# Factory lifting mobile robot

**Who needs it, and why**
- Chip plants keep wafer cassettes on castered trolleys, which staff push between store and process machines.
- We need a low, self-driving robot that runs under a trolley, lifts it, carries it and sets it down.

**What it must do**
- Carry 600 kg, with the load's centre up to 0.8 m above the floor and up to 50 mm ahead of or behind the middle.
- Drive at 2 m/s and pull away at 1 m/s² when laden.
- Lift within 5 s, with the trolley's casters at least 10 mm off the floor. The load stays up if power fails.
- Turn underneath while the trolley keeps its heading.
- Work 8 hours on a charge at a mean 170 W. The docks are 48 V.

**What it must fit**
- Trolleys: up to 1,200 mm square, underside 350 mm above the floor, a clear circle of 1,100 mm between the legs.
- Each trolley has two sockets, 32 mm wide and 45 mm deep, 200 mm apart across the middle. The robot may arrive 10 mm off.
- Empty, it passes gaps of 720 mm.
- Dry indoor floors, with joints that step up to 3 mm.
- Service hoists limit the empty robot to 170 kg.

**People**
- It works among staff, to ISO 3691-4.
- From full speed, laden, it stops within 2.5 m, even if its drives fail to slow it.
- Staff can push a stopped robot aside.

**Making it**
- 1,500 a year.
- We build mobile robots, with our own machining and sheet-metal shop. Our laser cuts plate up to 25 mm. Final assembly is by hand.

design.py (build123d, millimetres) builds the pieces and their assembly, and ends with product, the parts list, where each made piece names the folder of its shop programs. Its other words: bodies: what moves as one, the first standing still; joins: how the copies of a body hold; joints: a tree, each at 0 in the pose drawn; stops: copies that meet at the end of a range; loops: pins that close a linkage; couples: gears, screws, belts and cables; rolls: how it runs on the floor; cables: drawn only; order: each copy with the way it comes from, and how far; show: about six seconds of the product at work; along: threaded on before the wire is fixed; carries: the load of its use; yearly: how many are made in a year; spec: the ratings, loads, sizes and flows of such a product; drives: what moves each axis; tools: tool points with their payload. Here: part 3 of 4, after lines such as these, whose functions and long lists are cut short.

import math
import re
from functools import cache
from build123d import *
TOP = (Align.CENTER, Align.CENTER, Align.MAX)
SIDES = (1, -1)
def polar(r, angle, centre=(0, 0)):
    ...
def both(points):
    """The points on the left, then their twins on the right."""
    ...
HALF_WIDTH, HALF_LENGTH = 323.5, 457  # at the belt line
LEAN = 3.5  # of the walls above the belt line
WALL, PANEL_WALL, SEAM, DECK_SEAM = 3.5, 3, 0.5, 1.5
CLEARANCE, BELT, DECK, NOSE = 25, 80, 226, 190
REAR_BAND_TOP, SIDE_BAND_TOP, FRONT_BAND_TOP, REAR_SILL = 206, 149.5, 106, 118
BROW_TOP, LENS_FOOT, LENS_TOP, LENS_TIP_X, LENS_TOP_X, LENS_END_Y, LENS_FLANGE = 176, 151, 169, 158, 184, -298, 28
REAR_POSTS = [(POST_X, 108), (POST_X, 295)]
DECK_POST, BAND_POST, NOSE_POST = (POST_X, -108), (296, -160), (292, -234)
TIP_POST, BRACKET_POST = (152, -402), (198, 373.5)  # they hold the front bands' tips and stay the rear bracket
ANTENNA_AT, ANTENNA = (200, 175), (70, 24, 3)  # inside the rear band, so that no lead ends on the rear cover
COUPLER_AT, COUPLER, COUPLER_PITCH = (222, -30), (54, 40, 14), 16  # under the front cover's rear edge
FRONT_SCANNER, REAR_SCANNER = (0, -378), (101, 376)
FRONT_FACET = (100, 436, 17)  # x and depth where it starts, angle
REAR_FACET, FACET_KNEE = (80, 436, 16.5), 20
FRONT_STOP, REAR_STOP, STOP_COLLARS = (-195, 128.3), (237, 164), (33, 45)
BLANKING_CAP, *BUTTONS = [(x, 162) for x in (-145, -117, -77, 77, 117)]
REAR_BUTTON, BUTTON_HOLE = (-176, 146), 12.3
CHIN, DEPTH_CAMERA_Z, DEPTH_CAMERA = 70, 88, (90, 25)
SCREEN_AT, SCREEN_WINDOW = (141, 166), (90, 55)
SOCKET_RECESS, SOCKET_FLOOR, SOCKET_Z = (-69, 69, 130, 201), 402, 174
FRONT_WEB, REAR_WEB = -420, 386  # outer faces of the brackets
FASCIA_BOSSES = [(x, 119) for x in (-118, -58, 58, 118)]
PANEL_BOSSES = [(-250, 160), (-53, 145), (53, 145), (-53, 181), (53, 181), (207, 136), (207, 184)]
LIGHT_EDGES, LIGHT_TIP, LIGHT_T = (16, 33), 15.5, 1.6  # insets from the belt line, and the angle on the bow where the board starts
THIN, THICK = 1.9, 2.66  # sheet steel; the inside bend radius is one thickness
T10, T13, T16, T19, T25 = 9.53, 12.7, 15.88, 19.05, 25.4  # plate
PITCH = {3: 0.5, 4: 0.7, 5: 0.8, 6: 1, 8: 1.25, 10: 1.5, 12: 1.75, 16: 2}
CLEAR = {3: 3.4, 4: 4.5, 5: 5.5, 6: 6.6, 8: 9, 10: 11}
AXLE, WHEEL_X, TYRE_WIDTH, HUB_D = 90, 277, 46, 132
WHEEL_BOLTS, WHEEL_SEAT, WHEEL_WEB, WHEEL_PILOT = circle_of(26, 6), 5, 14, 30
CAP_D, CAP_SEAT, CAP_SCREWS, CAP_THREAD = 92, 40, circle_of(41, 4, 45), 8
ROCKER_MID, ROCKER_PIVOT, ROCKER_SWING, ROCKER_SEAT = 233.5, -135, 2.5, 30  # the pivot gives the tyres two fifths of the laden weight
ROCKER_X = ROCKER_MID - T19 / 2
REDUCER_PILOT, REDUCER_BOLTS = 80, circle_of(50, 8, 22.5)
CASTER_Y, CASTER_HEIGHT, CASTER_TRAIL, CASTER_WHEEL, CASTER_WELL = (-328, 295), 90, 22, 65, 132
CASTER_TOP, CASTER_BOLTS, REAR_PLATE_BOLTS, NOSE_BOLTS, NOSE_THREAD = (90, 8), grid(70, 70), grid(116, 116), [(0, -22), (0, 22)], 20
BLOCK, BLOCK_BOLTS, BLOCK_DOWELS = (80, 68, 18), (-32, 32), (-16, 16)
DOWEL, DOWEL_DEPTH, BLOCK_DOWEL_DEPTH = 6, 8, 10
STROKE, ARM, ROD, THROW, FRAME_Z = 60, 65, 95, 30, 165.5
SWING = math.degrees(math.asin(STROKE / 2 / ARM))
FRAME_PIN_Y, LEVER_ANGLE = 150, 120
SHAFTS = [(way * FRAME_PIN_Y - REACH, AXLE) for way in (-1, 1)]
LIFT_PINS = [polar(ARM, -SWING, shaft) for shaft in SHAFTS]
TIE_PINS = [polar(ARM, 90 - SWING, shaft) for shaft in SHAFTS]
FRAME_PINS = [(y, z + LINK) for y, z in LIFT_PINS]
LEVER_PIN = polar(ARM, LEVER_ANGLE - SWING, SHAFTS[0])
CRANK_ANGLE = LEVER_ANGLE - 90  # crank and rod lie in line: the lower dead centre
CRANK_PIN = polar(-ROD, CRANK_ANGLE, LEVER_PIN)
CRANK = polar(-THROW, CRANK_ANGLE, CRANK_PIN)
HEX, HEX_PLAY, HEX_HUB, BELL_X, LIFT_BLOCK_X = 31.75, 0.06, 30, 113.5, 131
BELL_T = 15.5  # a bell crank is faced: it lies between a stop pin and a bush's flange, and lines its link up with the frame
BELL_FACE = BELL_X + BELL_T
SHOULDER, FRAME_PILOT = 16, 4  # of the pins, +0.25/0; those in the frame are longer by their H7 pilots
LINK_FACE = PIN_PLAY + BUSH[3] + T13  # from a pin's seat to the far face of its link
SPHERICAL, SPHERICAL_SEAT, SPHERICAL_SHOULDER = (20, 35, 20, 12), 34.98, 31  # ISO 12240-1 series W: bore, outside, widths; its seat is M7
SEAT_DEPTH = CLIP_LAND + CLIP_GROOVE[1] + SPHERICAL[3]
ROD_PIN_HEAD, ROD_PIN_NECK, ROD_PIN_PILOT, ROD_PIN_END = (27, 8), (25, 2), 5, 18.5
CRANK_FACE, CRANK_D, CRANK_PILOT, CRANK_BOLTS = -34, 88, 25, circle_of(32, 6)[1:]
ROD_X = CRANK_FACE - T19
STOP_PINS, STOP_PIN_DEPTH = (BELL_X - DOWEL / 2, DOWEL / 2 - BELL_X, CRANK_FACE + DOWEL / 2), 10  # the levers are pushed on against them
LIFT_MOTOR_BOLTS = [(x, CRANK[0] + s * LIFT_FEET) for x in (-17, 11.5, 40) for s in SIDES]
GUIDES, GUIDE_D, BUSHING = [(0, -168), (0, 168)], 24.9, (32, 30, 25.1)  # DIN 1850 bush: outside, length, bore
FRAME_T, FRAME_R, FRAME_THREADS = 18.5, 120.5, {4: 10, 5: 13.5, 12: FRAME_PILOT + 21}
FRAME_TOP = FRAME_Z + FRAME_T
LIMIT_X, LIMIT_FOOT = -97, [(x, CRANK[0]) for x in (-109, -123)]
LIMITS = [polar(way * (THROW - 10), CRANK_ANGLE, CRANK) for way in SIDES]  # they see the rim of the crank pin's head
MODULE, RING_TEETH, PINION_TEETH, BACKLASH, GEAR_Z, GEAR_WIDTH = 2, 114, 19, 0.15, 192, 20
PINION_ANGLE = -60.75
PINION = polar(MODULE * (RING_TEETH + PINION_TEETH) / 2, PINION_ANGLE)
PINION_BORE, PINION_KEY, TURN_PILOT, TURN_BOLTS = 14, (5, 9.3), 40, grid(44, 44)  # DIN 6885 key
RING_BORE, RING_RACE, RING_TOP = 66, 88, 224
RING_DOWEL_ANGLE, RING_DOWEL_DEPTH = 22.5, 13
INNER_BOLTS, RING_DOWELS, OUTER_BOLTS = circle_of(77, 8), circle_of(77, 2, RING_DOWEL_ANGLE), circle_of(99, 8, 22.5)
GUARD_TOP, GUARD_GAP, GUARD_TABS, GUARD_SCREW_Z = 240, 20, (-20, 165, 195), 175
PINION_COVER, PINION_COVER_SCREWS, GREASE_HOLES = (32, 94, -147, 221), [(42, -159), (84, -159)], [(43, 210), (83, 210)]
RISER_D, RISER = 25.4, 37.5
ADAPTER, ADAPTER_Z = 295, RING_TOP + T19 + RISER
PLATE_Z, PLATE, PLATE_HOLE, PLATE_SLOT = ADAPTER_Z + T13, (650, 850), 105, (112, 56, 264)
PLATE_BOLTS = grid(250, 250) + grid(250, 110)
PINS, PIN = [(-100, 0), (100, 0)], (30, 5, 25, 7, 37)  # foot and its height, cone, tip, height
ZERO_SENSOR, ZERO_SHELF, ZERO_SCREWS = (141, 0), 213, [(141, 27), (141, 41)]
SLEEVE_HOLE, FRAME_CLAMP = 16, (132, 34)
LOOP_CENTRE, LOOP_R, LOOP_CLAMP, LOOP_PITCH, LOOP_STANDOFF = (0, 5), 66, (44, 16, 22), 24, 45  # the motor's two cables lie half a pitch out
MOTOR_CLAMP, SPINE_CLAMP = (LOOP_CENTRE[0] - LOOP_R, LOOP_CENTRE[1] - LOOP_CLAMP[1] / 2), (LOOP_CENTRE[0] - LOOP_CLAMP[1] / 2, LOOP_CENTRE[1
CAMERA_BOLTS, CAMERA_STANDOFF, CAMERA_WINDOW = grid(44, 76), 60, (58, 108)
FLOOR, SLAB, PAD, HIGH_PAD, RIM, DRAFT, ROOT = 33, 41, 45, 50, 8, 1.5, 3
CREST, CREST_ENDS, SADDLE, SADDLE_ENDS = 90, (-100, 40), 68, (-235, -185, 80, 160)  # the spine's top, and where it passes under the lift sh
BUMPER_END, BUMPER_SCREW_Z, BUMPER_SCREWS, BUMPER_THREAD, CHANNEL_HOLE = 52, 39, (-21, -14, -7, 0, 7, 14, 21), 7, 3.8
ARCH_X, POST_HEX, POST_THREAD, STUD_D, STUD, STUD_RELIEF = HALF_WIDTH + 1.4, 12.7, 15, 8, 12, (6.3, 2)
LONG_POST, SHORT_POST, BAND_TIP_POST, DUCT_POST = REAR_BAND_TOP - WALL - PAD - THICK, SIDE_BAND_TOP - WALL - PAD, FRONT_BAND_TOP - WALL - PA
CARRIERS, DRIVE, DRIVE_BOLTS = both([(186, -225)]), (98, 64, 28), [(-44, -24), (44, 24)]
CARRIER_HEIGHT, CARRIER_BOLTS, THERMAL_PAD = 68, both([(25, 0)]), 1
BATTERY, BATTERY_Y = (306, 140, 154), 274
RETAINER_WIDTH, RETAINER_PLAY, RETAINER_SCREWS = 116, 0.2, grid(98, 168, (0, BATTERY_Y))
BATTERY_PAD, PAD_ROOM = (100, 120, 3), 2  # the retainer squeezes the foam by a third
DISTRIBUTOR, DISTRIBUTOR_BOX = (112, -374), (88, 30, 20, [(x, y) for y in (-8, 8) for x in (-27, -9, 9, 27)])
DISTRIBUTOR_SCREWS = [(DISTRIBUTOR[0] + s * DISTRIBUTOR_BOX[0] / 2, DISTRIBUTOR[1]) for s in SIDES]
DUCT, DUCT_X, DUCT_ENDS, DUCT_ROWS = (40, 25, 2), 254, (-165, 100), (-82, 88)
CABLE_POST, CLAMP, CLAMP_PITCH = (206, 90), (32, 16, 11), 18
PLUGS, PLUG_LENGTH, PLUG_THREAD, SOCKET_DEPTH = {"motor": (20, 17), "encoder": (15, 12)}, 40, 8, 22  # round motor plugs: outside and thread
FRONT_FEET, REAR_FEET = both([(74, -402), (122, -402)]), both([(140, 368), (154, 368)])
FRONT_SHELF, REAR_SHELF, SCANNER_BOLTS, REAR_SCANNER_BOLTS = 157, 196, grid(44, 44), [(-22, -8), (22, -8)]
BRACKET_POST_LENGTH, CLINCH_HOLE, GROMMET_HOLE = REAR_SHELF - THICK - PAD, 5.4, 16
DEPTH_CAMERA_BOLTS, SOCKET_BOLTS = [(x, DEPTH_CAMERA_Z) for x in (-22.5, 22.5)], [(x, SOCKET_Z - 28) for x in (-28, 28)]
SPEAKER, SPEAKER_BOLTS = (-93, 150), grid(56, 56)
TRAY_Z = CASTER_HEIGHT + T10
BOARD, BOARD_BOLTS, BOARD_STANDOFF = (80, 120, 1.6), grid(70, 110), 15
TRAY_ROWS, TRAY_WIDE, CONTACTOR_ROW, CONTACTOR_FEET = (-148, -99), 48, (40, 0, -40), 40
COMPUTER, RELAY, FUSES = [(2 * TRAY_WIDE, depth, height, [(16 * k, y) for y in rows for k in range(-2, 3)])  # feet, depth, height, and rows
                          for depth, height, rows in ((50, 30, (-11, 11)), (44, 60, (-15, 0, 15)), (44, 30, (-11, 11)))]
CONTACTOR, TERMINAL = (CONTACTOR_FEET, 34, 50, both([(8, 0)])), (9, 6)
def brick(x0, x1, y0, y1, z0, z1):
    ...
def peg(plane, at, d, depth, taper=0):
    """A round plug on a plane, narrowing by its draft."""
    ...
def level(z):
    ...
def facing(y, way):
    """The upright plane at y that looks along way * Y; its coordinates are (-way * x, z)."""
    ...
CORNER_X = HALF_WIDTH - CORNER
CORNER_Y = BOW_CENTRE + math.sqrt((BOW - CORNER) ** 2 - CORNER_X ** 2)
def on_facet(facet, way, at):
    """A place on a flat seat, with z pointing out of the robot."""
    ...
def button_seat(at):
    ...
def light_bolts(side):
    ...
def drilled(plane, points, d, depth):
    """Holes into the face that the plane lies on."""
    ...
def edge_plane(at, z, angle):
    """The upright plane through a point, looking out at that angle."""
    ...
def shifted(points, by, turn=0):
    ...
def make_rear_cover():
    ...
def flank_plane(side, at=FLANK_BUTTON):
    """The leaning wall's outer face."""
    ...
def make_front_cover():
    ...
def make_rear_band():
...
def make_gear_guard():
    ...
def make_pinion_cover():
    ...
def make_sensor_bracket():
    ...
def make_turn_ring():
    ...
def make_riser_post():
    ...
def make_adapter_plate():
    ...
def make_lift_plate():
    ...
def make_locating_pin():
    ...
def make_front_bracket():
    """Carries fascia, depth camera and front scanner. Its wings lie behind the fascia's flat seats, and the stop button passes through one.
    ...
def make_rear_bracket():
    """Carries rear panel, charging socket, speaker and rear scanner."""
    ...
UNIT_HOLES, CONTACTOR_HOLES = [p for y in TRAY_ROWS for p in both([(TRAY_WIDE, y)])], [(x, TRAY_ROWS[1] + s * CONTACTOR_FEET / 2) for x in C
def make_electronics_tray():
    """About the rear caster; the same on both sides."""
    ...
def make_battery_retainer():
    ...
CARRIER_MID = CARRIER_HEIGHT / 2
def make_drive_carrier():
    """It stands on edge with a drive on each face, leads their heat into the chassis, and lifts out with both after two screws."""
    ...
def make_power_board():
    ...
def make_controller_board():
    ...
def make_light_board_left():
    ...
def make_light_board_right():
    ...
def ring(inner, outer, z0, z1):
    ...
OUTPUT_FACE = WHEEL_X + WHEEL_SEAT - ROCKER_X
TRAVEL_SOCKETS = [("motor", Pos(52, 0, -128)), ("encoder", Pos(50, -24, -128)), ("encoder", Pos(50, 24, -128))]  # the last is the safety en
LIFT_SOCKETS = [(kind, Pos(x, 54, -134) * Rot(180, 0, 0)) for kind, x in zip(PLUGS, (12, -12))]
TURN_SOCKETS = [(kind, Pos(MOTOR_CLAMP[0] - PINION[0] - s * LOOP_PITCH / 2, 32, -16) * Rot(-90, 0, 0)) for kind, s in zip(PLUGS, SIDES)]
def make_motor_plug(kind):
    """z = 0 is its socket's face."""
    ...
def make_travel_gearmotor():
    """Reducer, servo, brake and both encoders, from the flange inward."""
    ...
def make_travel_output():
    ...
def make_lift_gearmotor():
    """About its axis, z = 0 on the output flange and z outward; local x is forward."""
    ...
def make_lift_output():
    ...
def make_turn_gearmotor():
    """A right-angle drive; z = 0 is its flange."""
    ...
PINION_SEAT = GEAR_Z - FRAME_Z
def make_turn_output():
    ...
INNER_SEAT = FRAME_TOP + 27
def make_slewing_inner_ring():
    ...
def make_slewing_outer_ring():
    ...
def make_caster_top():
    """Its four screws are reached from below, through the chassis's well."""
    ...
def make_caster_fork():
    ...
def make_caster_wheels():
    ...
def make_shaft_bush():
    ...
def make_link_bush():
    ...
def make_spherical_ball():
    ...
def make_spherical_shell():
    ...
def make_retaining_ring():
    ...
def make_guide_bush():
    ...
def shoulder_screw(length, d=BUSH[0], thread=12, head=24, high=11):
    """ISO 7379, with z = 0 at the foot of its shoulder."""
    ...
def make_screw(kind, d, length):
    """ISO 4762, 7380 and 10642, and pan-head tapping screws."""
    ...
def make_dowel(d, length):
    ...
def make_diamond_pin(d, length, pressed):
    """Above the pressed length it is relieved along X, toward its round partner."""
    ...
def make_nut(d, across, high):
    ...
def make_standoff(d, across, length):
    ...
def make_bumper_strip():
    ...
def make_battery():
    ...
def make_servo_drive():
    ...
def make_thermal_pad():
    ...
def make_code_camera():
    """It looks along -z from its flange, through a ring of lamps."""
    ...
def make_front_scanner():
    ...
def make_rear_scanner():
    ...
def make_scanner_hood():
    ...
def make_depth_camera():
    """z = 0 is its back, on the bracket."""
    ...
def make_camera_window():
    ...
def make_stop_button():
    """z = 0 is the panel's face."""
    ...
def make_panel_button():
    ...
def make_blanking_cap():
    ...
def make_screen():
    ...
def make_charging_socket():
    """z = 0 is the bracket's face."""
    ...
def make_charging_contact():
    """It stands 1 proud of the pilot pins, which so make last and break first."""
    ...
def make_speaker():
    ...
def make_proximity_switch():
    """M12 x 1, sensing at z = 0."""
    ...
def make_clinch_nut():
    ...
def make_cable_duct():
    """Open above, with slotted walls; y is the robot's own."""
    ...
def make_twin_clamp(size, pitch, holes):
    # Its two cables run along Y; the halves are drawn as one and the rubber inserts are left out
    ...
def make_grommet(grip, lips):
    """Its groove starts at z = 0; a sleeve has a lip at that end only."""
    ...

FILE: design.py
def footed_box(pitch, depth, height, studs=()):
    """A unit with a screw foot at each end."""
    with BuildPart() as unit:
        add([brick(-pitch / 2 - 5, pitch / 2 + 5, -depth / 2, depth / 2, 0, 4), brick(5.5 - pitch / 2, pitch / 2 - 5.5, -depth / 2, depth / 2, 4, height)])
        for at in studs:
            add(peg(level(height), at, *TERMINAL))
        drilled(level(4), both([(pitch / 2, 0)]), CLEAR[4], 4)
    return unit.part


# ---- Places ----
def across(x, at, angle=0, way=1):
    """A place at x and (y, z), with its own z along way * X."""
    return Plane((x, *at), x_dir=(0, way, 0), z_dir=(way, 0, 0)).location * Rot(0, 0, angle)


def on(places, points, z=0, flip=False):
    """The points of each place, at its height z."""
    return [place * Pos(x, y, z) * Rot(180 * flip, 0, 0) for place in places for x, y in points]


def down(points, z):
    return on([Pos()], points, z)


def up(points, z):
    return on([Pos()], points, z, True)


MIDDLE = [(0, 0)]
WHEELS = [across(s * WHEEL_X, (0, AXLE), 0, s) for s in SIDES]
TRAVEL_MOTORS = [across(s * ROCKER_X, (0, AXLE), 90 + 90 * s, s) for s in SIDES]
BLOCK_PLACES = [across(x, (y, AXLE), 0, way) for x, y, way in BLOCKS]
CASTER_PLACES = down(CASTERS, CASTER_HEIGHT)
TRAYS = down(CASTERS[2:], TRAY_Z + THIN)
TRAY_UNITS = [TRAYS[tray] * Pos(0, TRAY_ROWS[row]) for tray, row in ((0, 0), (0, 1), (1, 0))]
CONTACTORS = [TRAYS[1] * Pos(x, TRAY_ROWS[1]) * Rot(0, 0, 90) for x in CONTACTOR_ROW]  # charging, then the two main ones
DISTRIBUTOR_PLACE = Pos(*DISTRIBUTOR, PAD)
LIFT_MOTOR, TURN_MOTOR = across(CRANK_FACE, CRANK, 0, -1), Pos(*PINION, FRAME_Z)
CARRIER_PLACES = [across(x - T13 / 2, (y, PAD + CARRIER_MID)) for x, y in CARRIERS]
DRIVE_PLACES = [across(x + out * s * T13 / 2, (y, PAD + CARRIER_MID), 180, out * s) for out in (-1, 1) for s, (x, y) in zip(SIDES, CARRIERS)]  # the wheels' drives face inward
MOTORS = [(TRAVEL_MOTORS[0], TRAVEL_SOCKETS), (TRAVEL_MOTORS[1], TRAVEL_SOCKETS), (LIFT_MOTOR, LIFT_SOCKETS), (TURN_MOTOR, TURN_SOCKETS)]
PLUG_PLACES = {kind: [motor * place for motor, sockets in MOTORS for its_kind, place in sockets if its_kind == kind] for kind in PLUGS}
LEVERS = [(across(x, at, -SWING), BELL_T) for at in SHAFTS for x in (BELL_X, -BELL_FACE)] + [(across(ROD_X, SHAFTS[0], LEVER_ANGLE - SWING), T19)]
SHAFT_PLACES = [across(0, at, -SWING) for at in SHAFTS]
STOP_PIN_PLACES = [place * facing(HEX / 2 - STOP_PIN_DEPTH, 1).location * Pos(0, z) for place, count in zip(SHAFT_PLACES, (3, 2)) for z in STOP_PINS[:count]]
PINCH_PLACES = [place * pinch_seat(t).location for place, t in LEVERS]
LINK_PLACES = [across(s * (BELL_FACE + LINK_FACE), at, 90, -s) for at in LIFT_PINS for s in SIDES]
TIE_PLACES = [across(s * (BELL_X - LINK_FACE), TIE_PINS[s < 0], 0, s) for s in SIDES]
PIN_PLACES = [across(s * BELL_FACE, at, 0, s) for at in LIFT_PINS + FRAME_PINS for s in SIDES] + [across(s * BELL_X, at, 0, -s) for at in TIE_PINS for s in SIDES]
ROD_PINS = [across(ROD_X, at, 0, -1) for at in (CRANK_PIN, LEVER_PIN)]
ROD_MID = ROD_X - SPHERICAL[2] / 2
CRANK_PLACE = across(CRANK_FACE, CRANK, 180 - CRANK_ANGLE, -1)
PINION_PLACE = Pos(*PINION, FRAME_Z) * Rot(0, 0, PINION_ANGLE + 180)
SWITCHES = [across(LIMIT_X + 12, at) for at in LIMITS] + [Pos(*ZERO_SENSOR, ZERO_SHELF + 18.5)]
SWITCH_NUTS = [place * Pos(0, 0, z) for place, face in zip(SWITCHES, (THIN - 12, THIN - 12, -18.5)) for z in (face, face - THIN - 4)]
STOPS = [on_facet(FRONT_FACET, -1, FRONT_STOP), on_facet(REAR_FACET, 1, REAR_STOP)]
CAP_PLACE, *BUTTON_PLACES = [facing(way * button_seat(at), way).location * Pos(-way * at[0], at[1]) for way, ats in ((-1, [BLANKING_CAP] + BUTTONS), (1, [REAR_BUTTON])) for at in ats]
FRONT_BACK, REAR_BACK = facing(FRONT_WEB + THICK, 1).location, facing(REAR_WEB - THICK, -1).location
DEPTH_PLACE, SOCKET_PLACE = facing(FRONT_WEB, -1).location * Pos(0, DEPTH_CAMERA_Z), facing(REAR_WEB, 1).location * Pos(0, SOCKET_Z)
FLANKS = [flank_plane(s).location for s in SIDES]
LIGHTS = [Pos(s * CORNER_X, -CORNER_Y, LENS_TOP - PANEL_WALL) * Rot(180, 0, 0) for s in SIDES]
LOAD_CAMERA_Z = FRAME_TOP + CAMERA_STANDOFF + 4
ENDS = [Rot(0, 0, 180), Pos()]
ANTENNAS = [flank_plane(s, ANTENNA_AT).offset(-WALL * polar(1, LEAN)[0]).location for s in SIDES]
COUPLER_PLACE = Pos(*COUPLER_AT, DECK - WALL)
FLOOR_CAMERA = Pos(0, 0, CREST) * Rot(0, 0, 90)
UNIT_SCREWS = on(TRAYS[:1], UNIT_HOLES) + on(TRAYS[1:], UNIT_HOLES[:2] + CONTACTOR_HOLES)
SPEAKER_SCREWS = on([REAR_BACK], shifted(SPEAKER_BOLTS, SPEAKER))
CLAMPS = [Pos(*CABLE_POST, PAD + BRACKET_POST_LENGTH) * Rot(0, 0, -90), Pos(*FRAME_CLAMP, FRAME_Z) * Rot(0, 180, 0)]
LOOP_CLAMPS = [Pos(*SPINE_CLAMP, CREST + LOOP_STANDOFF) * Rot(0, 0, 90), Pos(*MOTOR_CLAMP, FRAME_Z) * Rot(180, 0, 0)]

if __name__ == "__main__":
    cap = {size: make_screw("ISO4762", *size) for size in [(3, 6), (3, 10), (4, 8), (4, 10), (4, 12), (5, 12), (5, 14), (5, 16), (5, 20), (6, 30), (6, 80), (8, 16), (8, 20), (8, 25), (8, 30), (8, 45), (8, 50), (8, 80), (10, 25), (12, 25)]}
    button = {size: make_screw("ISO7380", *size) for size in [(3, 8), (4, 8), (5, 12), (5, 30)]}
    flush = {size: make_screw("ISO10642", *size) for size in [(8, 25), (8, 80), (10, 30)]}
    many = lambda places, piece: [place * piece for place in places]
    assembly = Compound(children=[
        Pos() * make_chassis(),  # Chassis-1
        *many(down(BLOCK_PINS[::2], PAD - DOWEL_DEPTH), make_dowel(DOWEL, 16)),  # Block dowel
        *many([place * Rot(0, 0, 90) for place in down(BLOCK_PINS[1::2], PAD - DOWEL_DEPTH)], make_diamond_pin(DOWEL, 16, DOWEL_DEPTH)),  # Block diamond pin
        *many(BLOCK_PLACES, make_bearing_block()),  # Bearing block
        *many(down(BLOCK_SCREWS, PAD + BLOCK[1]), cap[8, 80]),  # Block screw
        *many(BLOCK_PLACES, make_shaft_bush()),  # Shaft bush

        *many([across(s * ROCKER_MID - T19 / 2, (ROCKER_PIVOT, AXLE)) for s in SIDES], make_rocker()),  # Rocker
        *many([across(s * ROCKER_MID, (ROCKER_PIVOT, AXLE), 0, -1) for s in SIDES], make_rocker_shaft()),  # Rocker shaft
        *many(TRAVEL_MOTORS, make_travel_gearmotor()),  # Travel gearmotor
        *many(TRAVEL_MOTORS, make_travel_output()),  # Travel gearmotor output
        *many(on(TRAVEL_MOTORS, REDUCER_BOLTS, T19), cap[8, 30]),  # Gearmotor screw
        *many(WHEELS, make_wheel_hub()),  # Wheel hub
        *many(WHEELS, make_tyre()),  # Tyre
        *many(on(WHEELS, WHEEL_BOLTS, WHEEL_SEAT + WHEEL_WEB), cap[8, 25]),  # Wheel screw
        *many(on(WHEELS, MIDDLE, CAP_SEAT), make_hub_cap()),  # Hub cap
        *many(on(WHEELS, CAP_SCREWS, CAP_SEAT + THIN), button[4, 8]),  # Hub cap screw, thread lock
        *many(CASTER_PLACES[:2], make_front_caster_plate()),  # Front caster plate
        *many(on(CASTER_PLACES[:2], NOSE_BOLTS, 0, True), flush[10, 30]),  # Caster plate screw
        *many(CASTER_PLACES[2:], make_rear_caster_plate()),  # Rear caster plate
        *many(CASTER_PLACES, make_caster_top()),  # Caster top
        *many(CASTER_PLACES, make_caster_fork()),  # Caster fork
        *many([across(x, (y + CASTER_TRAIL, CASTER_WHEEL / 2)) for x, y in CASTERS], make_caster_wheels()),  # Caster wheel
        *many(on(CASTER_PLACES[:2], CASTER_BOLTS, -CASTER_TOP[1], True), cap[8, 20]),  # Front caster screw
        *many(on(CASTER_PLACES[2:], CASTER_BOLTS, -CASTER_TOP[1], True), cap[8, 16]),  # Rear caster screw

        LIFT_MOTOR * make_lift_gearmotor(),  # Lift gearmotor-1
        CRANK_PLACE * make_lift_output(),  # Lift gearmotor output-1
        *many(down(LIFT_MOTOR_BOLTS, HIGH_PAD + 12), cap[10, 25]),  # Lift gearmotor screw
        CRANK_PLACE * make_crank(),  # Crank-1
        *many(on([CRANK_PLACE], CRANK_BOLTS, T19 - CRANK_SINK[1]), cap[8, 25]),  # Crank screw
        across(ROD_MID + SPHERICAL[3] / 2 + T19 - SEAT_DEPTH, CRANK_PIN, 180 - CRANK_ANGLE, -1) * make_connecting_rod(),  # Connecting rod-1
        *many(on(ROD_PINS, MIDDLE, SPHERICAL[2] / 2), make_spherical_shell()),  # Spherical bearing shell
        *many(on(ROD_PINS, MIDDLE, SPHERICAL[2] / 2), make_spherical_ball()),  # Spherical bearing ball
        *many(on(ROD_PINS, MIDDLE, (SPHERICAL[2] + SPHERICAL[3]) / 2), make_retaining_ring()),  # Retaining ring
        *many(ROD_PINS, make_rod_pin()),  # Rod pin
        *many(SHAFT_PLACES, make_lift_shaft()),  # Lift shaft
        *many(STOP_PIN_PLACES, make_dowel(DOWEL, 16)),  # Lever stop pin
        *many([place for place, _ in LEVERS[:4]], make_bell_crank()),  # Bell crank
        LEVERS[4][0] * make_drive_lever(),  # Drive lever-1
        *many(PINCH_PLACES, cap[8, 30]),  # Pinch screw
        *many(LINK_PLACES, make_lift_link()),  # Lift link
        *many(TIE_PLACES, make_tie_rod()),  # Tie rod
        *many(PIN_PLACES, make_link_bush()),  # Link bush
        *many(PIN_PLACES[:4] + PIN_PLACES[8:], shoulder_screw(SHOULDER)),  # Link pin
        *many(on(PIN_PLACES[4:8], MIDDLE, -FRAME_PILOT), shoulder_screw(SHOULDER + FRAME_PILOT)),  # Frame pin
        *many(down(GUIDES, PAD), make_guide_tower()),  # Guide tower
        *many(down(TOWER_SCREWS, PAD + TOWER_FLANGE), cap[5, 20]),  # Tower screw
        *many(down(GUIDES, PAD + BUSHING_FOOT), make_guide_bush()),  # Guide bush
        Pos() * make_limit_bracket(),  # Limit bracket-1
        *many(down(LIMIT_FOOT, PAD + THIN), cap[5, 12]),  # Limit bracket screw, thread lock
        *many(SWITCHES, make_proximity_switch()),  # Proximity switch
        *many(SWITCH_NUTS, make_nut(12, 17, 4)),  # Switch nut

        Pos(0, 0, FRAME_Z) * make_lift_frame(),  # Lift frame-1
        *many(down(GUIDES, FRAME_Z), make_guide_post()),  # Guide post
        *many(down(GUIDES, FRAME_TOP), ring(13, 35, 0, 5)),  # Guide washer
        *many(down(GUIDES, FRAME_TOP + 5), cap[12, 25]),  # Guide screw, thread lock
        TURN_MOTOR * make_turn_gearmotor(),  # Turntable gearmotor-1
        PINION_PLACE * make_turn_output(),  # Turntable gearmotor output-1
        *many(down(shifted(TURN_BOLTS, PINION), FRAME_TOP), cap[6, 30]),  # Turntable gearmotor screw
        PINION_PLACE * Pos(0, 0, PINION_SEAT) * make_pinion(),  # Pinion-1
        Pos(*PINION, GEAR_Z + GEAR_WIDTH) * ring(5.3, 20, 0, 1.5),  # Pinion washer-1
        Pos(*PINION, GEAR_Z + GEAR_WIDTH + 1.5) * button[5, 12],  # Pinion screw, thread lock-1
        *many(down(RING_DOWELS, FRAME_TOP - RING_DOWEL_DEPTH), make_dowel(8, 24)),  # Ring dowel
        Pos() * make_slewing_inner_ring(),  # Slewing inner ring-1
        Pos() * make_slewing_outer_ring(),  # Slewing outer ring-1
        *many(down(INNER_BOLTS, INNER_SEAT), cap[8, 45]),  # Slewing ring screw
        Pos() * make_gear_guard(),  # Gear guard-1
        *many([edge_plane(polar(FRAME_R + THIN, a), GUARD_SCREW_Z, a).location for a in GUARD_TABS] + down(PINION_COVER_SCREWS, FRAME_TOP + THIN), button[4, 8]),  # Guard screw, thread lock
        Pos() * make_pinion_cover(),  # Pinion cover-1
        *many(on([facing(PINION_COVER[2], -1).location], GREASE_HOLES), button[4, 8]),  # Grease hole screw
        Pos() * make_sensor_bracket(),  # Sensor bracket-1
        *many(down(ZERO_SCREWS, FRAME_TOP + THIN), cap[5, 14]),  # Sensor bracket screw, thread lock
        DISTRIBUTOR_PLACE * footed_box(*DISTRIBUTOR_BOX),  # Sensor distributor-1
        *many(down(DISTRIBUTOR_SCREWS, PAD + 4), cap[4, 12]),  # Distributor screw
        Pos(*ZERO_SENSOR, FRAME_Z) * make_grommet(FRAME_T - 0.5, 1),  # Cable sleeve-1
        *many(down(CAMERA_BOLTS, FRAME_TOP), make_standoff(4, 7, CAMERA_STANDOFF)),  # Camera standoff
        *many([FLOOR_CAMERA] + up(MIDDLE, LOAD_CAMERA_Z), make_code_camera()),  # Code camera
        *many(on([FLOOR_CAMERA], CAMERA_BOLTS, 4) + down(CAMERA_BOLTS, LOAD_CAMERA_Z), cap[4, 12]),  # Camera screw

        Pos(0, 0, RING_TOP) * make_turn_ring(),  # Turn ring-1
        *many(down(OUTER_BOLTS + [ZERO_SENSOR], ADAPTER_Z - RISER), make_riser_post()),  # Riser post
        Pos(*ZERO_SENSOR, ADAPTER_Z - RISER - 1.6) * ring(8.4, 16, 0, 1.6),  # Zero flag washer-1
        Pos(*ZERO_SENSOR, ADAPTER_Z - RISER - 1.6) * Rot(180, 0, 0) * cap[8, 50],  # Zero flag screw-1
        Pos(0, 0, ADAPTER_Z) * make_adapter_plate(),  # Adapter plate-1
        *many(down(OUTER_BOLTS, PLATE_Z), flush[8, 80]),  # Riser screw
        Pos(0, 0, PLATE_Z) * make_lift_plate(),  # Lift plate-1
        *many(down(PLATE_BOLTS, PLATE_Z + T13), flush[8, 25]),  # Plate screw
        *many(down(PINS, PLATE_Z + T13), make_locating_pin()),  # Locating pin
        *many(up(PINS, PLATE_Z), flush[8, 25]),  # Locating pin screw

        *many(CARRIER_PLACES, make_drive_carrier()),  # Drive carrier
        *many(down(CARRIER_SCREWS, PAD + CARRIER_HEIGHT), cap[6, 80]),  # Carrier screw
        *many(DRIVE_PLACES, make_thermal_pad()),  # Thermal pad
        *many(on(DRIVE_PLACES, MIDDLE, THERMAL_PAD), make_servo_drive()),  # Servo drive
        *many(on(DRIVE_PLACES, DRIVE_BOLTS, THERMAL_PAD + 4), cap[4, 12]),  # Drive screw
        *many(PLUG_PLACES["motor"], make_motor_plug("motor")),  # Motor plug
        *many(PLUG_PLACES["encoder"], make_motor_plug("encoder")),  # Encoder plug
        Pos(0, BATTERY_Y, PAD) * make_battery(),  # Battery-1
        Pos(0, BATTERY_Y, PAD + BATTERY[2] + PAD_ROOM) * Box(*BATTERY_PAD, align=TOP),  # Battery pad-1
        Pos() * make_battery_retainer(),  # Battery retainer-1
        *many(down(RETAINER_SCREWS, PAD + THIN), cap[5, 12]),  # Retainer screw, thread lock
        *many(on(TRAYS, MIDDLE, -THIN), make_electronics_tray()),  # Electronics tray
        *many(on(TRAYS, REAR_PLATE_BOLTS, -THIN), cap[8, 25]),  # Caster mount screw
        *many(on(TRAYS, BOARD_BOLTS), make_standoff(3, 5.5, BOARD_STANDOFF)),  # Board standoff
        TRAYS[0] * Pos(0, 0, BOARD_STANDOFF) * make_controller_board(),  # Controller board-1
        TRAYS[1] * Pos(0, 0, BOARD_STANDOFF) * make_power_board(),  # Power board-1
        *many(on(TRAYS, BOARD_BOLTS, BOARD_STANDOFF + BOARD[2]), cap[3, 6]),  # Board screw
        TRAY_UNITS[0] * footed_box(*COMPUTER),  # Navigation computer-1
        TRAY_UNITS[1] * footed_box(*RELAY),  # Safety relay-1
        TRAY_UNITS[2] * footed_box(*FUSES),  # Fuse block-1
        *many(CONTACTORS, footed_box(*CONTACTOR)),  # Contactor
        *many(on(UNIT_SCREWS, MIDDLE, 4), cap[4, 8]),  # Unit screw
        *many(on(UNIT_SCREWS, MIDDLE, -THIN, True) + on(SPEAKER_SCREWS, MIDDLE, -THICK, True), make_clinch_nut()),  # Clinch nut
        *many(down(both([(DUCT_X, 0)]), PAD + DUCT_POST), make_cable_duct()),  # Cable duct
        *many(down(DUCT_POSTS, PAD + DUCT_POST + DUCT[2]), button[5, 12]),  # Duct screw, nylon locking patch
        *many(CLAMPS, make_twin_clamp(CLAMP, CLAMP_PITCH, (6.5, 6.5))),  # Cable clamp
        *many(on(CLAMPS, MIDDLE, CLAMP[2]), cap[5, 20]),  # Clamp screw, nylon locking patch
        Pos(*SPINE_CLAMP, CREST) * make_standoff(5, 8, LOOP_STANDOFF),  # Loop standoff-1
        *many(LOOP_CLAMPS, make_twin_clamp(LOOP_CLAMP, LOOP_PITCH, (9.5, 5.5))),  # Loop clamp
        *many(on(LOOP_CLAMPS, MIDDLE, LOOP_CLAMP[2]), button[5, 30]),  # Loop clamp screw, nylon locking patch
        *many(ANTENNAS, Box(*ANTENNA, align=TOP)),  # Antenna
        COUPLER_PLACE * Box(*COUPLER, align=TOP),  # Cover coupler-1

        Pos() * make_front_bracket(),  # Front bracket-1
        Pos() * make_rear_bracket(),  # Rear bracket-1
        *many(down(both([BRACKET_POST]) + [CABLE_POST], PAD), make_bracket_post()),  # Bracket post

        *many(down(FRONT_FEET + REAR_FEET, PAD + THICK) + down(both([BRACKET_POST]), REAR_SHELF), cap[5, 12]),  # Bracket screw, thread lock
        Pos() * make_fascia(),  # Fascia-1
        Pos() * make_rear_panel(),  # Rear panel-1
        *many(on([FRONT_BACK], FASCIA_BOSSES) + on([REAR_BACK], PANEL_BOSSES), make_screw("TAPPING", 3.5, 9.5)),  # Panel screw
        Pos(*FRONT_SCANNER, FRONT_SHELF) * make_front_scanner(),  # Front scanner-1
        Pos(*REAR_SCANNER, REAR_SHELF) * make_rear_scanner(),  # Rear scanner-1
        Pos(*REAR_SCANNER, REAR_SHELF + 40) * make_scanner_hood(),  # Rear scanner window-1
        *many(up(shifted(SCANNER_BOLTS, FRONT_SCANNER), FRONT_SHELF - THICK) + up(shifted(REAR_SCANNER_BOLTS, REAR_SCANNER), REAR_SHELF - THICK), cap[3, 10]),  # Scanner screw
        DEPTH_PLACE * make_depth_camera(),  # Depth camera-1
        DEPTH_PLACE * Pos(0, 0, HALF_LENGTH + FRONT_WEB - 2) * make_camera_window(),  # Depth camera window-1
        *many(on([FRONT_BACK], DEPTH_CAMERA_BOLTS), cap[3, 10]),  # Depth camera screw
        *many(STOPS, make_stop_button()),  # Stop button
        STOPS[0] * ring(22.2, STOP_COLLARS[0], 0, 0.8),  # Front stop collar-1
        STOPS[1] * ring(22.2, STOP_COLLARS[1], 0, 0.8),  # Rear stop collar-1
        *many([place * Pos(0, 0, -grip - 6) for place, grip in zip(STOPS, (PANEL_WALL + THICK, PANEL_WALL))], make_nut(22, 27, 6)),  # Stop button nut
        *many(BUTTON_PLACES, make_panel_button()),  # Panel button
        FLANKS[0] * make_panel_button(),  # Brake release button-1
        FLANKS[1] * make_panel_button(),  # Restart button-1
        CAP_PLACE * make_blanking_cap(),  # Blanking cap-1
        *many(on(BUTTON_PLACES + [CAP_PLACE], MIDDLE, -PANEL_WALL - 2.5) + on(FLANKS, MIDDLE, -WALL * polar(1, LEAN)[0] - 2.5), make_nut(12, 14, 2.5)),  # Panel button nut
        on_facet(REAR_FACET, 1, SCREEN_AT) * make_screen(),  # Screen-1
        SOCKET_PLACE * make_charging_socket(),  # Charging socket-1
        *many([SOCKET_PLACE * Pos(0, 0, 14) * end for end in ENDS], make_charging_contact()),  # Charging contact
        *many(on([REAR_BACK], SOCKET_BOLTS), cap[4, 10]),  # Socket screw
        REAR_BACK * Pos(*SPEAKER) * make_speaker(),  # Speaker-1
        *many(on(SPEAKER_SCREWS, MIDDLE, 4), cap[4, 10]),  # Speaker screw
        REAR_BACK * Pos(*REAR_BUTTON, -THICK) * make_grommet(THICK, 2),  # Grommet-1

        *many(ENDS, make_bumper_channel()),  # Bumper channel
        *many([plane.offset(1.8 + (BUMPER_SCREW_Z - CLEARANCE) * BACK).location for plane in bumper_places()], button[3, 8]),  # Channel screw, thread lock
        *many(ENDS, make_bumper_strip()),  # Bumper strip
        *many([end * Pos(ARCH_X, 0, 0) for end in ENDS[::-1]], make_wheel_arch()),  # Wheel arch
        *many(down(LONG_POSTS, PAD + THICK), make_long_post()),  # Long post
        *many(down(DUCT_POSTS, PAD), make_duct_post()),  # Duct post
        *many(down(both([TIP_POST]), PAD), make_tip_post()),  # Tip post
        *many(down(SHORT_POSTS, PAD) + down(both(REAR_POSTS[1:]), TRAY_Z + THIN), make_short_post()),  # Short post
        Pos() * make_rear_band(),  # Rear band-1
        Pos() * make_front_band_left(),  # Left front band-1
        Pos() * make_front_band_right(),  # Right front band-1
        *many(down(both([BAND_POST]), SIDE_BAND_TOP) + down(both([TIP_POST]), FRONT_BAND_TOP), cap[5, 16]),  # Band screw, nylon locking patch
        Pos() * make_lens_left(),  # Left lens-1
        Pos() * make_lens_right(),  # Right lens-1
        LIGHTS[0] * make_light_board_left(),  # Left light board-1
        LIGHTS[1] * make_light_board_right(),  # Right light board-1
        *many([p for place, s in zip(LIGHTS, SIDES) for p in on([place], light_bolts(s), LIGHT_T)], make_screw("TAPPING", 2.9, 16)),  # Light screw
        Pos() * make_front_cover(),  # Front cover-1
        Pos() * make_rear_cover(),  # Rear cover-1
        *many(down(both(REAR_POSTS), REAR_BAND_TOP + 3) + down(both([DECK_POST]), REAR_BAND_TOP - WALL + 3) + down(both([NOSE_POST]), SIDE_BAND_TOP + 3), cap[5, 16]),  # Cover screw, nylon locking patch
    ])


# ---- The product ----
def copy(name, *numbers):
    return [f"{name}-{n}" for n in numbers or (1,)]


def run(name, count, group=0):
    """The copies of the given group, where each group has count of them."""
    return copy(name, *range(group * count + 1, (group + 1) * count + 1))


def thread(d, points, z0, z1, male=False, pitch=None):
    return [{"male": male, "d": d, "pitch": pitch or PITCH[d], "from": [x, y, z0], "to": [x, y, z1]} for x, y in points]


def socket_threads(sockets):
    return [{"male": True, "d": PLUGS[kind][1], "pitch": 1, "from": list(place.position), "to": list((place * Pos(0, 0, PLUG_THREAD)).position)} for kind, place in sockets]


def made(name, material, finish, **more):
    return {name: {"folder": name.lower().replace(" ", "_"), "material": material, "finish": finish, **more}}


def bought(name, what, grams, finish, material="steel", **more):
    return {name: {"bought": what, "grams": grams, "finish": finish, "material": material, **more}}


def put(*names, way=(0, 0, 1), travel=40):
    return {"put": [n for group in names for n in ([group] if isinstance(group, str) else group)], "from": list(way), "travel": travel}


def outward(place):
    return tuple(round(v, 5) for v in place.z_axis.direction)


def hinge(name, base, moves, at, axis=(1, 0, 0), **more):
    return {"name": name, "type": "hinge", "on": base, "moves": moves, "at": list(at), "axis": list(axis), **more}


ALUMINIUM, PLATE_STEEL, SHEET, SHELL = "aluminium 6061-T6", "structural steel S355", "steel DC01", "PC-ABS"
BLACK, GRAPHITE, RED = "#1c1c20 paint", "#2a2a30 plastic", "#c81432 plastic"
TRAVEL_UNIT = "wheel gearmotor, output 30.5 N m, peak 91 N m: 48 V 750 W brushless servo, 3200 rpm, 15:1 planetary reducer, spring brake 3.2 N m, 17-bit encoder and a separate sin/cos safety encoder"
LIFT_UNIT = "lift gearmotor, output 280 N m, peak 600 N m: 48 V 400 W brushless servo, 3000 rpm, 300:1 cycloidal reducer, spring brake 1.5 N m, absolute encoder"
TURN_UNIT = "right-angle gearmotor, output 21 N m, peak 63 N m: 48 V 400 W brushless servo, 3000 rpm, 30:1 planetary reducer, spring brake 1.5 N m, multi-turn absolute encoder"
SLEWING = "sealed four-point ball slewing bearing 132 x 232 x 40, outer gear of 114 teeth, module 2, drilled to order"
ROD_BEARING = "PTFE-lined spherical plain bearing with extended inner ring 20 x 35 x 20, ISO 12240-1 series W"
SERVO_DRIVE = ("servo drive 48 V, 20 A, 60 A peak, separate logic supply, CAN, two-channel safe stop (SS1) and safe torque off inputs, "
               "isolated brake output with its own supply terminals and a release input")
CASTER = "twin-wheel swivel caster 65 mm, polyurethane, 300 kg"
REAR_LASER, DEPTH_UNIT, SOCKET_UNIT = "safety laser scanner 270 deg with two safe outputs and switched fields, 24 V 4 W", "depth camera 90 x 25, USB, 5 V 3 W", "charging socket 60 V 40 A with 3 A pilot contacts"
# Every metric screw, stud and post is locked: with a nylon patch where it bears on plastics, with medium thread lock elsewhere.
STANDARD = {
    "ISO4762 M3x6": ["Board screw"], "ISO4762 M3x10": ["Scanner screw", "Depth camera screw"], "ISO4762 M4x8": ["Unit screw"],
    "ISO4762 M4x10": ["Socket screw", "Speaker screw"], "ISO4762 M4x12": ["Drive screw", "Camera screw", "Distributor screw"],
    "ISO4762 M5x12": ["Limit bracket screw, thread lock", "Retainer screw, thread lock", "Bracket screw, thread lock"], "ISO4762 M5x14": ["Sensor bracket screw, thread lock"],
    "ISO4762 M5x16": ["Band screw, nylon locking patch", "Cover screw, nylon locking patch"], "ISO4762 M5x20": ["Tower screw", "Clamp screw, nylon locking patch"],
    "ISO4762 M6x30": ["Turntable gearmotor screw"], "ISO4762 M6x80": ["Carrier screw"],
    "ISO4762 M8x16": ["Rear caster screw"], "ISO4762 M8x20": ["Front caster screw"], "ISO4762 M8x25": ["Wheel screw", "Crank screw", "Caster mount screw"],
    "ISO4762 M8x30": ["Gearmotor screw", "Pinch screw"], "ISO4762 M8x45": ["Slewing ring screw"], "ISO4762 M8x50": ["Zero flag screw"], "ISO4762 M8x80": ["Block screw"],
    "ISO4762 M10x25": ["Lift gearmotor screw"], "ISO4762 M12x25": ["Guide screw, thread lock"], "ISO7380 M3x8": ["Channel screw, thread lock"],
    "ISO7380 M4x8": ["Hub cap screw, thread lock", "Guard screw, thread lock", "Grease hole screw"], "ISO7380 M5x12": ["Pinion screw, thread lock", "Duct screw, nylon locking patch"], "ISO7380 M5x30": ["Loop clamp screw, nylon locking patch"],
    "ISO10642 M8x25": ["Plate screw", "Locating pin screw"], "ISO10642 M8x80": ["Riser screw"], "ISO10642 M10x30": ["Caster plate screw"],
    "TAPPING 3.5x9.5": ["Panel screw"], "TAPPING 2.9x16": ["Light screw"], "ISO2338 6x16": ["Block dowel", "Lever stop pin"], "ISO2338 8x24": ["Ring dowel"],
    "ISO7089 M8": ["Zero flag washer"], "CLINCH M4": ["Clinch nut"]}
POST_LENGTHS = {"Long post": LONG_POST, "Short post": SHORT_POST, "Bracket post": BRACKET_POST_LENGTH, "Duct post": DUCT_POST, "Tip post": BAND_TIP_POST}
POST_STUD = thread(STUD_D, MIDDLE, -STUD_RELIEF[1], -STUD, True)

PIECES = {
    **made("Chassis", "aluminium A356", "#26262c paint", threads=thread(STUD_D, POSTS, PAD, PAD - 14) + thread(5, [SPINE_CLAMP], CREST, CREST - 13)),
    **made("Front cover", SHELL, GRAPHITE), **made("Rear cover", SHELL, GRAPHITE), **made("Fascia", SHELL, GRAPHITE), **made("Rear panel", SHELL, GRAPHITE),
    **made("Rear band", SHELL, RED), **made("Left front band", SHELL, RED), **made("Right front band", SHELL, RED),
    **made("Left lens", "PC", "#19e04a plastic"), **made("Right lens", "PC", "#19e04a plastic"),
    **made("Wheel arch", PLATE_STEEL, BLACK), **made("Bumper channel", "aluminium 6063-T6", BLACK),
    **{k: v for name, top in POST_LENGTHS.items() for k, v in made(name, ALUMINIUM, "aluminium", threads=POST_STUD + thread(5, MIDDLE, top, top - POST_THREAD)).items()},
    **made("Wheel hub", ALUMINIUM, "aluminium"), **made("Hub cap", SHEET, BLACK),
    **made("Tyre", "rubber", "#38383a rubber"),
    **made("Rocker", PLATE_STEEL, BLACK), **made("Rocker shaft", "steel C45", "blackened steel"), **made("Bearing block", ALUMINIUM, "aluminium"),
    **made("Front caster plate", PLATE_STEEL, "zinc steel"), **made("Rear caster plate", PLATE_STEEL, "zinc steel", threads=thread(STUD_D, TRAY_POSTS, T10, 0)),
    **made("Crank", "alloy steel 42CrMo4", "blackened steel", threads=thread(16, [(THROW, 0)], T19 - ROD_PIN_PILOT, 0)), **made("Lift shaft", "steel C45", "blackened steel"),
    **made("Rod pin", "alloy steel 42CrMo4", "blackened steel", threads=thread(16, MIDDLE, ROD_PIN_PROFILE[3][1], -ROD_PIN_END, True)),
    **made("Drive lever", PLATE_STEEL, "blackened steel", threads=thread(16, [LEVER_EYE[:2]], ROD_PIN_PILOT, T19)),
    **{k: v for name in ("Connecting rod", "Bell crank", "Lift link", "Tie rod", "Lift frame") for k, v in made(name, PLATE_STEEL, "blackened steel").items()},
    **made("Guide tower", ALUMINIUM, "aluminium"), **made("Guide post", "alloy steel 42CrMo4", "steel"), **made("Pinion", "alloy steel 42CrMo4", "steel"),
    **made("Gear guard", SHEET, "#58585c paint"), **made("Pinion cover", SHEET, BLACK), **made("Sensor bracket", SHEET, BLACK),
    **made("Turn ring", ALUMINIUM, BLACK), **made("Riser post", ALUMINIUM, BLACK), **made("Adapter plate", ALUMINIUM, BLACK),
    **made("Lift plate", ALUMINIUM, "#6c6c78 paint"), **made("Locating pin", "stainless steel 303", "stainless steel"), **made("Drive carrier", ALUMINIUM, "aluminium"),
    **{k: v for name in ("Front bracket", "Rear bracket") for k, v in made(name, PLATE_STEEL, "zinc steel").items()},
    **{k: v for name in ("Limit bracket", "Electronics tray", "Battery retainer") for k, v in made(name, SHEET, "zinc steel").items()},
    **made("Power board", "FR4", "green"), **made("Controller board", "FR4", "green"), **made("Left light board", "FR4", "green"), **made("Right light board", "FR4", "green"),
    **{name: {"bought": what} for what, names in STANDARD.items() for name in names},
    **bought("Travel gearmotor", TRAVEL_UNIT, 5000, BLACK, threads=thread(8, REDUCER_BOLTS, 0, -12) + socket_threads(TRAVEL_SOCKETS)),
    **bought("Travel gearmotor output", TRAVEL_UNIT, 850, "steel", threads=thread(8, WHEEL_BOLTS, OUTPUT_FACE, OUTPUT_FACE - 15)),
    **bought("Lift gearmotor", LIFT_UNIT, 7600, BLACK, threads=socket_threads(LIFT_SOCKETS)), **bought("Lift gearmotor output", LIFT_UNIT, 1050, "steel", threads=thread(8, CRANK_BOLTS, 0, -18)),
    **bought("Turntable gearmotor", TURN_UNIT, 2800, BLACK, threads=thread(6, TURN_BOLTS, 0, -15) + socket_threads(TURN_SOCKETS)),
    **bought("Turntable gearmotor output", TURN_UNIT, 170, "steel", threads=thread(5, MIDDLE, PINION_SEAT + GEAR_WIDTH - 1, PINION_SEAT + GEAR_WIDTH - 14)),
    **bought("Slewing inner ring", SLEWING, 2700, "steel"), **bought("Slewing outer ring", SLEWING, 3500, "blackened steel", threads=thread(8, OUTER_BOLTS, RING_TOP, RING_TOP - 16)),
    **bought("Caster top", CASTER, 590, "zinc steel"), **bought("Caster fork", CASTER, 280, "zinc steel"), **bought("Caster wheel", CASTER, 420, "#38383a rubber", "polyurethane"),
    **bought("Spherical bearing shell", ROD_BEARING, 30, "steel"), **bought("Spherical bearing ball", ROD_BEARING, 40, "steel"),
    **bought("Retaining ring", "internal circlip without lugs 35 x 1.5, for a DIN 472 groove", 4, "blackened steel", "spring steel"),
    **bought("Motor plug", "keyed M17 plug for three phases, earth and brake, 20 A, on its cable", 40, "nickel", "brass", threads=thread(17, MIDDLE, 0, PLUG_THREAD + 1, False, 1)),
    **bought("Encoder plug", "keyed M12 plug with eight pins, on its cable", 20, "nickel", "brass", threads=thread(12, MIDDLE, 0, PLUG_THREAD + 1, False, 1)),
    **bought("Shaft bush", "PTFE-lined steel flanged bush 25 x 28 x 16.5, ISO 3547", 21, "steel"),
    **bought("Link pin", "shoulder screw ISO 7379 16 x 16, M12, 12.9, with locking patch", 75, "blackened steel", threads=thread(12, MIDDLE, 0, -18, True)),
    **bought("Frame pin", "shoulder screw ISO 7379 16 x 20, M12, 12.9, with locking patch", 81, "blackened steel", threads=thread(12, MIDDLE, 0, -18, True)),
    **bought("Link bush", "PTFE-lined bronze flanged bush 16 x 20 x 15, flange 26 x 2", 18, "bronze", "bronze"), **bought("Guide bush", "self-lubricating polymer bush 25 x 32 x 30, DIN 1850, 15 kN", 11, "dark grey plastic", "PA6"),
    **bought("Block diamond pin", "hardened diamond locating pin 6 m6 x 16", 3, "steel"),
    **bought("Guide washer", "hardened heavy washer DIN 6340 M12", 33, "zinc steel"), **bought("Pinion washer", "shaft end washer 5.3 x 20 x 1.5", 3, "zinc steel"),
    **bought("Proximity switch", "inductive proximity switch M12 x 1 with red lamp, range 4 mm, 24 V", 25, "nickel", "brass", threads=thread(12, MIDDLE, 0, -36, True, 1)),
    **bought("Switch nut", "sensor lock nut M12 x 1", 4, "nickel", "brass", threads=thread(12, MIDDLE, 0, 4, False, 1)),
    **bought("Sensor distributor", "passive distributor with eight M8 sockets and a trunk cable, 24 V", 110, "black plastic", "PA6"),
    **bought("Camera standoff", "hexagon standoff M4 x 60, male and female", 18, "zinc steel", threads=thread(4, MIDDLE, 0, -8, True) + thread(4, MIDDLE, CAMERA_STANDOFF, CAMERA_STANDOFF - 9)),
    **bought("Board standoff", "hexagon standoff M3 x 15, male and female", 3, "brass", "brass", threads=thread(3, MIDDLE, 0, -8, True) + thread(3, MIDDLE, BOARD_STANDOFF, BOARD_STANDOFF - 9)),
    **bought("Code camera", "code-reading camera with ring lamp, one cable for 24 V 5 W and Ethernet", 220, BLACK, "aluminium"),
    **bought("Thermal pad", "thermal pad 98 x 64 x 1", 15, "grey rubber", "silicone"), **bought("Servo drive", SERVO_DRIVE, 280, "#30343c paint", "aluminium"),
    **bought("Battery", "lithium iron phosphate battery 48 V 30 Ah, 15 cells, with protection board, thermistor, charge gauge on CAN, on/off input, 100 A fuse and a 5 A fused auxiliary outlet", 12500, "#283c64 paint"),
    **bought("Cable duct", "slotted wiring duct 40 x 25, cut to 265", 60, "grey plastic", "PVC"),
    **bought("Cable clamp", "twin cable clamp with rubber inserts for 3 to 6 mm and a screw hole", 6, "black plastic", "PA6"),
    **bought("Loop clamp", "twin cable clamp with rubber inserts for 9 and 5 mm and a screw hole", 15, "black plastic", "PA6"),
    **bought("Loop standoff", "hexagon standoff M5 x 45, male and female", 19, "zinc steel", threads=thread(5, MIDDLE, 0, -8, True) + thread(5, MIDDLE, LOOP_STANDOFF, LOOP_STANDOFF - 9)),
    **bought("Cover coupler", "self-adhesive passive junction box with three differently keyed M8 sockets and four leads", 35, "black plastic", "PA6"),
    **bought("Blanking cap", "threaded blanking cap for a 12 mm panel hole", 2, "black plastic", "PA6", threads=thread(12, MIDDLE, 0, -10, True, 0.75)),
    **bought("Cable sleeve", "rubber cable sleeve with flange 16 x 13 x 18", 2, "black rubber", "rubber EPDM"), **bought("Grommet", "rubber grommet 16 x 13 for 2.5 to 3 sheet", 1, "black rubber", "rubber EPDM"),
    **bought("Battery pad", "self-adhesive foam pad 100 x 120 x 3", 6, "black rubber", "EPDM foam"),
    **bought("Navigation computer", "navigation computer with Wi-Fi and Ethernet switch, 12 V 15 W", 280, "aluminium", "aluminium"),
    **bought("Safety relay", "programmable two-channel safety relay: inputs for edges, scanners, buttons, ready, docking and two sin/cos encoders; ramp and speed monitoring, "
                             "safe stop and torque off outputs, two two-pole brake contacts, contactor monitoring; 24 V 5 W", 300, "yellow plastic", "PA6"),
    **bought("Fuse block", "fused distribution block 58 V, time-lag fuses of 30, 30, 15, 15 and 2 A, with return bar", 240, "black plastic", "PA6"),
    **bought("Contactor", "DC contactor 100 A with mirror contact, coil 24 V 3 W with suppressor", 190, "black plastic", "PA6"), **bought("Antenna", "adhesive Wi-Fi antenna", 8, "black plastic", "ABS"),
    **bought("Front scanner", "safety laser scanner 270 deg with two safe outputs, switched fields and range data, 24 V 5 W", 330, "#101014 plastic", "PC", threads=thread(3, SCANNER_BOLTS, 0, 8)),
    **bought("Rear scanner", REAR_LASER, 190, "#1e78d2 paint", "aluminium", threads=thread(3, REAR_SCANNER_BOLTS, 0, 8)), **bought("Rear scanner window", REAR_LASER, 60, "#101014 plastic", "PC"),
    **bought("Depth camera", DEPTH_UNIT, 85, "aluminium", "aluminium", threads=thread(3, [(x, 0) for x, _ in DEPTH_CAMERA_BOLTS], 0, 8)), **bought("Depth camera window", DEPTH_UNIT, 4, "#101014 plastic", "glass"),
    **bought("Stop button", "emergency stop button 22 mm, two NC contacts", 40, "red plastic", "PA6", threads=thread(22, MIDDLE, 0, -16, True, 1.5)),
    **bought("Stop button nut", "panel nut M22 x 1.5", 3, "black plastic", "PA6", threads=thread(22, MIDDLE, 0, 6, False, 1.5)),
    **bought("Front stop collar", "yellow stop collar 33", 1, "yellow plastic", "ABS"), **bought("Rear stop collar", "yellow stop collar 45", 1, "yellow plastic", "ABS"),
    **{k: v for name, what, finish in (("Panel button", "lit push button", "stainless steel"), ("Restart button", "blue lit push button", "#2864ff plastic"), ("Brake release button", "two-contact hold-to-run push button", "stainless steel"))
       for k, v in bought(name, f"{what} 12 mm, 24 V", 10, finish, threads=thread(12, MIDDLE, 0, -12, True, 0.75)).items()},
    **bought("Panel button nut", "panel nut M12 x 0.75", 1, "nickel", "brass", threads=thread(12, MIDDLE, 0, 2.5, False, 0.75)),
    **bought("Screen", "touch screen 4.3 inch with adhesive frame, 12 V 2 W", 110, "#78a0e6 plastic", "glass"),
    **bought("Charging socket", SOCKET_UNIT, 230, "black plastic", "PA6", threads=thread(4, [(x, z - SOCKET_Z) for x, z in SOCKET_BOLTS], 0, 9)), **bought("Charging contact", SOCKET_UNIT, 8, "nickel", "brass"),
    **bought("Speaker", "speaker 8 ohm 3 W", 90, "black plastic"), **bought("Bumper strip", "pressure-sensitive safety edge, EPDM", 150, "#2c2c34 rubber", "rubber EPDM"),
}

HANDS, CORNERS = ("left", "right"), ("front left", "front right", "rear left", "rear right")
CHASSIS_PINS, RING_PINS = run("Block dowel", 8) + run("Block diamond pin", 8), run("Ring dowel", 2)
BODIES = {"chassis": copy("Chassis")}
JOINTS, LOOPS = [], []
for k, (hand, s) in enumerate(zip(HANDS, SIDES)):
    BODIES[f"{hand} rocker"] = [*[f"{name}-{k + 1}" for name in ("Rocker", "Rocker shaft", "Travel gearmotor", "Front caster plate", "Caster top")],
                                *run("Gearmotor screw", 8, k), *run("Caster plate screw", 2, k), *run("Front caster screw", 4, k), f"Motor plug-{k + 1}", *run("Encoder plug", 2, k)]
    BODIES[f"{hand} wheel"] = [*[f"{name}-{k + 1}" for name in ("Wheel hub", "Tyre", "Hub cap", "Travel gearmotor output")], *run("Wheel screw", 6, k), *run("Hub cap screw, thread lock", 4, k)]
    JOINTS += [hinge(f"{hand} rocker", "chassis", f"{hand} rocker", (s * ROCKER_MID, ROCKER_PIVOT, AXLE), range=[-ROCKER_SWING, ROCKER_SWING], holds_by="load"),  # the floor sets it, under its wheel and caster
               hinge(f"{hand} wheel", f"{hand} rocker", f"{hand} wheel", (s * (WHEEL_X + TYRE_WIDTH / 2), 0, AXLE))]
for k, (corner, (x, y)) in enumerate(zip(CORNERS, CASTERS)):
    BODIES[f"{corner} fork"], BODIES[f"{corner} caster wheel"] = copy("Caster fork", k + 1), copy("Caster wheel", k + 1)
    JOINTS += [hinge(f"{corner} swivel", f"{HANDS[k]} rocker" if k < 2 else "chassis", f"{corner} fork", (x, y, CASTER_HEIGHT - 16), (0, 0, 1)),
               hinge(f"{corner} caster wheel", f"{corner} fork", f"{corner} caster wheel", (x, y + CASTER_TRAIL, CASTER_WHEEL / 2))]
BODIES["crank"] = ["Crank-1", "Lift gearmotor output-1", "Rod pin-1", "Spherical bearing ball-1", *run("Crank screw", 5)]
BODIES["connecting rod"] = ["Connecting rod-1", *run("Spherical bearing shell", 2), *run("Retaining ring", 2)]
for k, end in enumerate(("front", "rear")):
    BODIES[f"{end} shaft"] = [f"Lift shaft-{k + 1}", *run("Bell crank", 2, k), *run("Pinch screw", 2, k), *copy("Lever stop pin", 3 * k + 1, 3 * k + 2), *run("Link pin", 2, k), *run("Link pin", 2, k + 2)]
BODIES["front shaft"] += ["Drive lever-1", "Pinch screw-5", "Lever stop pin-3", "Rod pin-2", "Spherical bearing ball-2"]
BODIES["lift frame"] = ["Lift frame-1", "Turntable gearmotor-1", "Slewing inner ring-1", "Gear guard-1", "Pinion cover-1", "Sensor bracket-1", "Cable clamp-2", "Clamp screw, nylon locking patch-2", "Cable sleeve-1", "Code camera-2", "Proximity switch-3",
                        "Loop clamp-2", "Loop clamp screw, nylon locking patch-2", "Motor plug-4", "Encoder plug-6", *run("Frame pin", 4), *run("Guide post", 2), *run("Guide washer", 2), *run("Guide screw, thread lock", 2), *run("Turntable gearmotor screw", 4), *RING_PINS, *run("Slewing ring screw", 8),
                        *run("Guard screw, thread lock", 5), *run("Sensor bracket screw, thread lock", 2), *run("Grease hole screw", 2), *run("Camera standoff", 4), *run("Camera screw", 4, 1), *run("Switch nut", 2, 2)]
BODIES["pinion"] = ["Pinion-1", "Turntable gearmotor output-1", "Pinion washer-1", "Pinion screw, thread lock-1"]
BODIES["turntable"] = ["Slewing outer ring-1", "Turn ring-1", "Adapter plate-1", "Lift plate-1", "Zero flag washer-1", "Zero flag screw-1", *run("Riser post", 9), *run("Riser screw", 8), *run("Plate screw", 8), *run("Locating pin", 2), *run("Locating pin screw", 2)]
JOINTS += [hinge("lift crank", "chassis", "crank", (CRANK_FACE, *CRANK), range=[0, 180]),
           hinge("crank pin", "crank", "connecting rod", (ROD_MID, *CRANK_PIN)),
           *[hinge(f"{end} shaft", "chassis", f"{end} shaft", (0, *at)) for end, at in zip(("front", "rear"), SHAFTS)],
           {"name": "lift", "type": "slide", "on": "chassis", "moves": "lift frame", "at": [0, 0, FRAME_Z], "axis": [0, 0, 1], "range": [0, STROKE]},  # it has no stops: the crank's dead centres end the stroke
           hinge("turntable", "lift frame", "turntable", (0, 0, GEAR_Z + GEAR_WIDTH / 2), (0, 0, 1)),
           hinge("pinion", "lift frame", "pinion", (*PINION, GEAR_Z), (0, 0, 1))]
LOOPS.append({"between": ["connecting rod", "front shaft"], "at": [ROD_MID, *LEVER_PIN], "axis": [1, 0, 0]})
for k, (hand, s) in enumerate(zip(HANDS, SIDES)):
    x = s * (BELL_X - SHOULDER / 2)
    BODIES[f"{hand} tie rod"] = [f"Tie rod-{k + 1}", *copy("Link bush", 9 + k, 11 + k)]
    JOINTS.append(hinge(f"{hand} tie pin", "front shaft", f"{hand} tie rod", (x, *TIE_PINS[0])))
    LOOPS.append({"between": [f"{hand} tie rod", "rear shaft"], "at": [x, *TIE_PINS[1]], "axis": [1, 0, 0]})
for k, corner in enumerate(CORNERS):
    x = SIDES[k % 2] * (BELL_FACE + SHOULDER / 2)
    BODIES[f"{corner} link"] = [f"Lift link-{k + 1}", *copy("Link bush", k + 1, k + 5)]
    JOINTS.append(hinge(f"{corner} link pin", f"{corner.split()[0]} shaft", f"{corner} link", (x, *LIFT_PINS[k // 2])))
    LOOPS.append({"between": [f"{corner} link", "lift frame"], "at": [x, *FRAME_PINS[k // 2]], "axis": [1, 0, 0]})

JOINS = [*[[dowel, "Chassis-1", "press"] for dowel in CHASSIS_PINS], *[[dowel, "Lift frame-1", "press"] for dowel in RING_PINS],
         *[[f"Shaft bush-{n}", f"Bearing block-{n}", "press"] for n in range(1, 9)],
         *[[f"Lever stop pin-{n + 1}", f"Lift shaft-{n // 3 + 1}", "press"] for n in range(5)],
         *[[lever, f"Lift shaft-{n}", "clamp"] for lever, n in zip(run("Bell crank", 4) + ["Drive lever-1"], (1, 1, 2, 2, 1))],
         *[[f"Link bush-{n + 1}", (run("Lift link", 4) * 2 + run("Tie rod", 2) * 2)[n], "press"] for n in range(12)],
         *[join for n in (1, 2) for join in ([f"Rocker shaft-{n}", f"Rocker-{n}", "press"], [f"Tyre-{n}", f"Wheel hub-{n}", "overmould"], [f"Guide bush-{n}", f"Guide tower-{n}", "press"],
                                             [f"Spherical bearing shell-{n}", "Connecting rod-1", "press"], [f"Bumper strip-{n}", f"Bumper channel-{n}", "snap"], [f"Antenna-{n}", "Rear band-1", "glue"],
                                             [f"Retaining ring-{n}", "Connecting rod-1", "snap"])],
         *[[f"Clinch nut-{n + 1}", sheet, "press"] for n, sheet in enumerate(["Electronics tray-1"] * 4 + ["Electronics tray-2"] * 8 + ["Rear bracket-1"] * 4)],
         ["Cable sleeve-1", "Lift frame-1", "press"], ["Grommet-1", "Rear bracket-1", "snap"],
         ["Screen-1", "Rear panel-1", "glue"], ["Cover coupler-1", "Front cover-1", "glue"], ["Battery pad-1", "Battery retainer-1", "glue"]]

LEFT, RIGHT, BELOW, AHEAD, BEHIND = (1, 0, 0), (-1, 0, 0), (0, 0, -1), (0, -1, 0), (0, 1, 0)


def group(name, first, *steps):
    return {"group": name, "steps": [{"put": first if isinstance(first, list) else [first]}, *steps]}


def caster(n):
    return [f"Caster top-{n}", f"Caster fork-{n}", f"Caster wheel-{n}"]
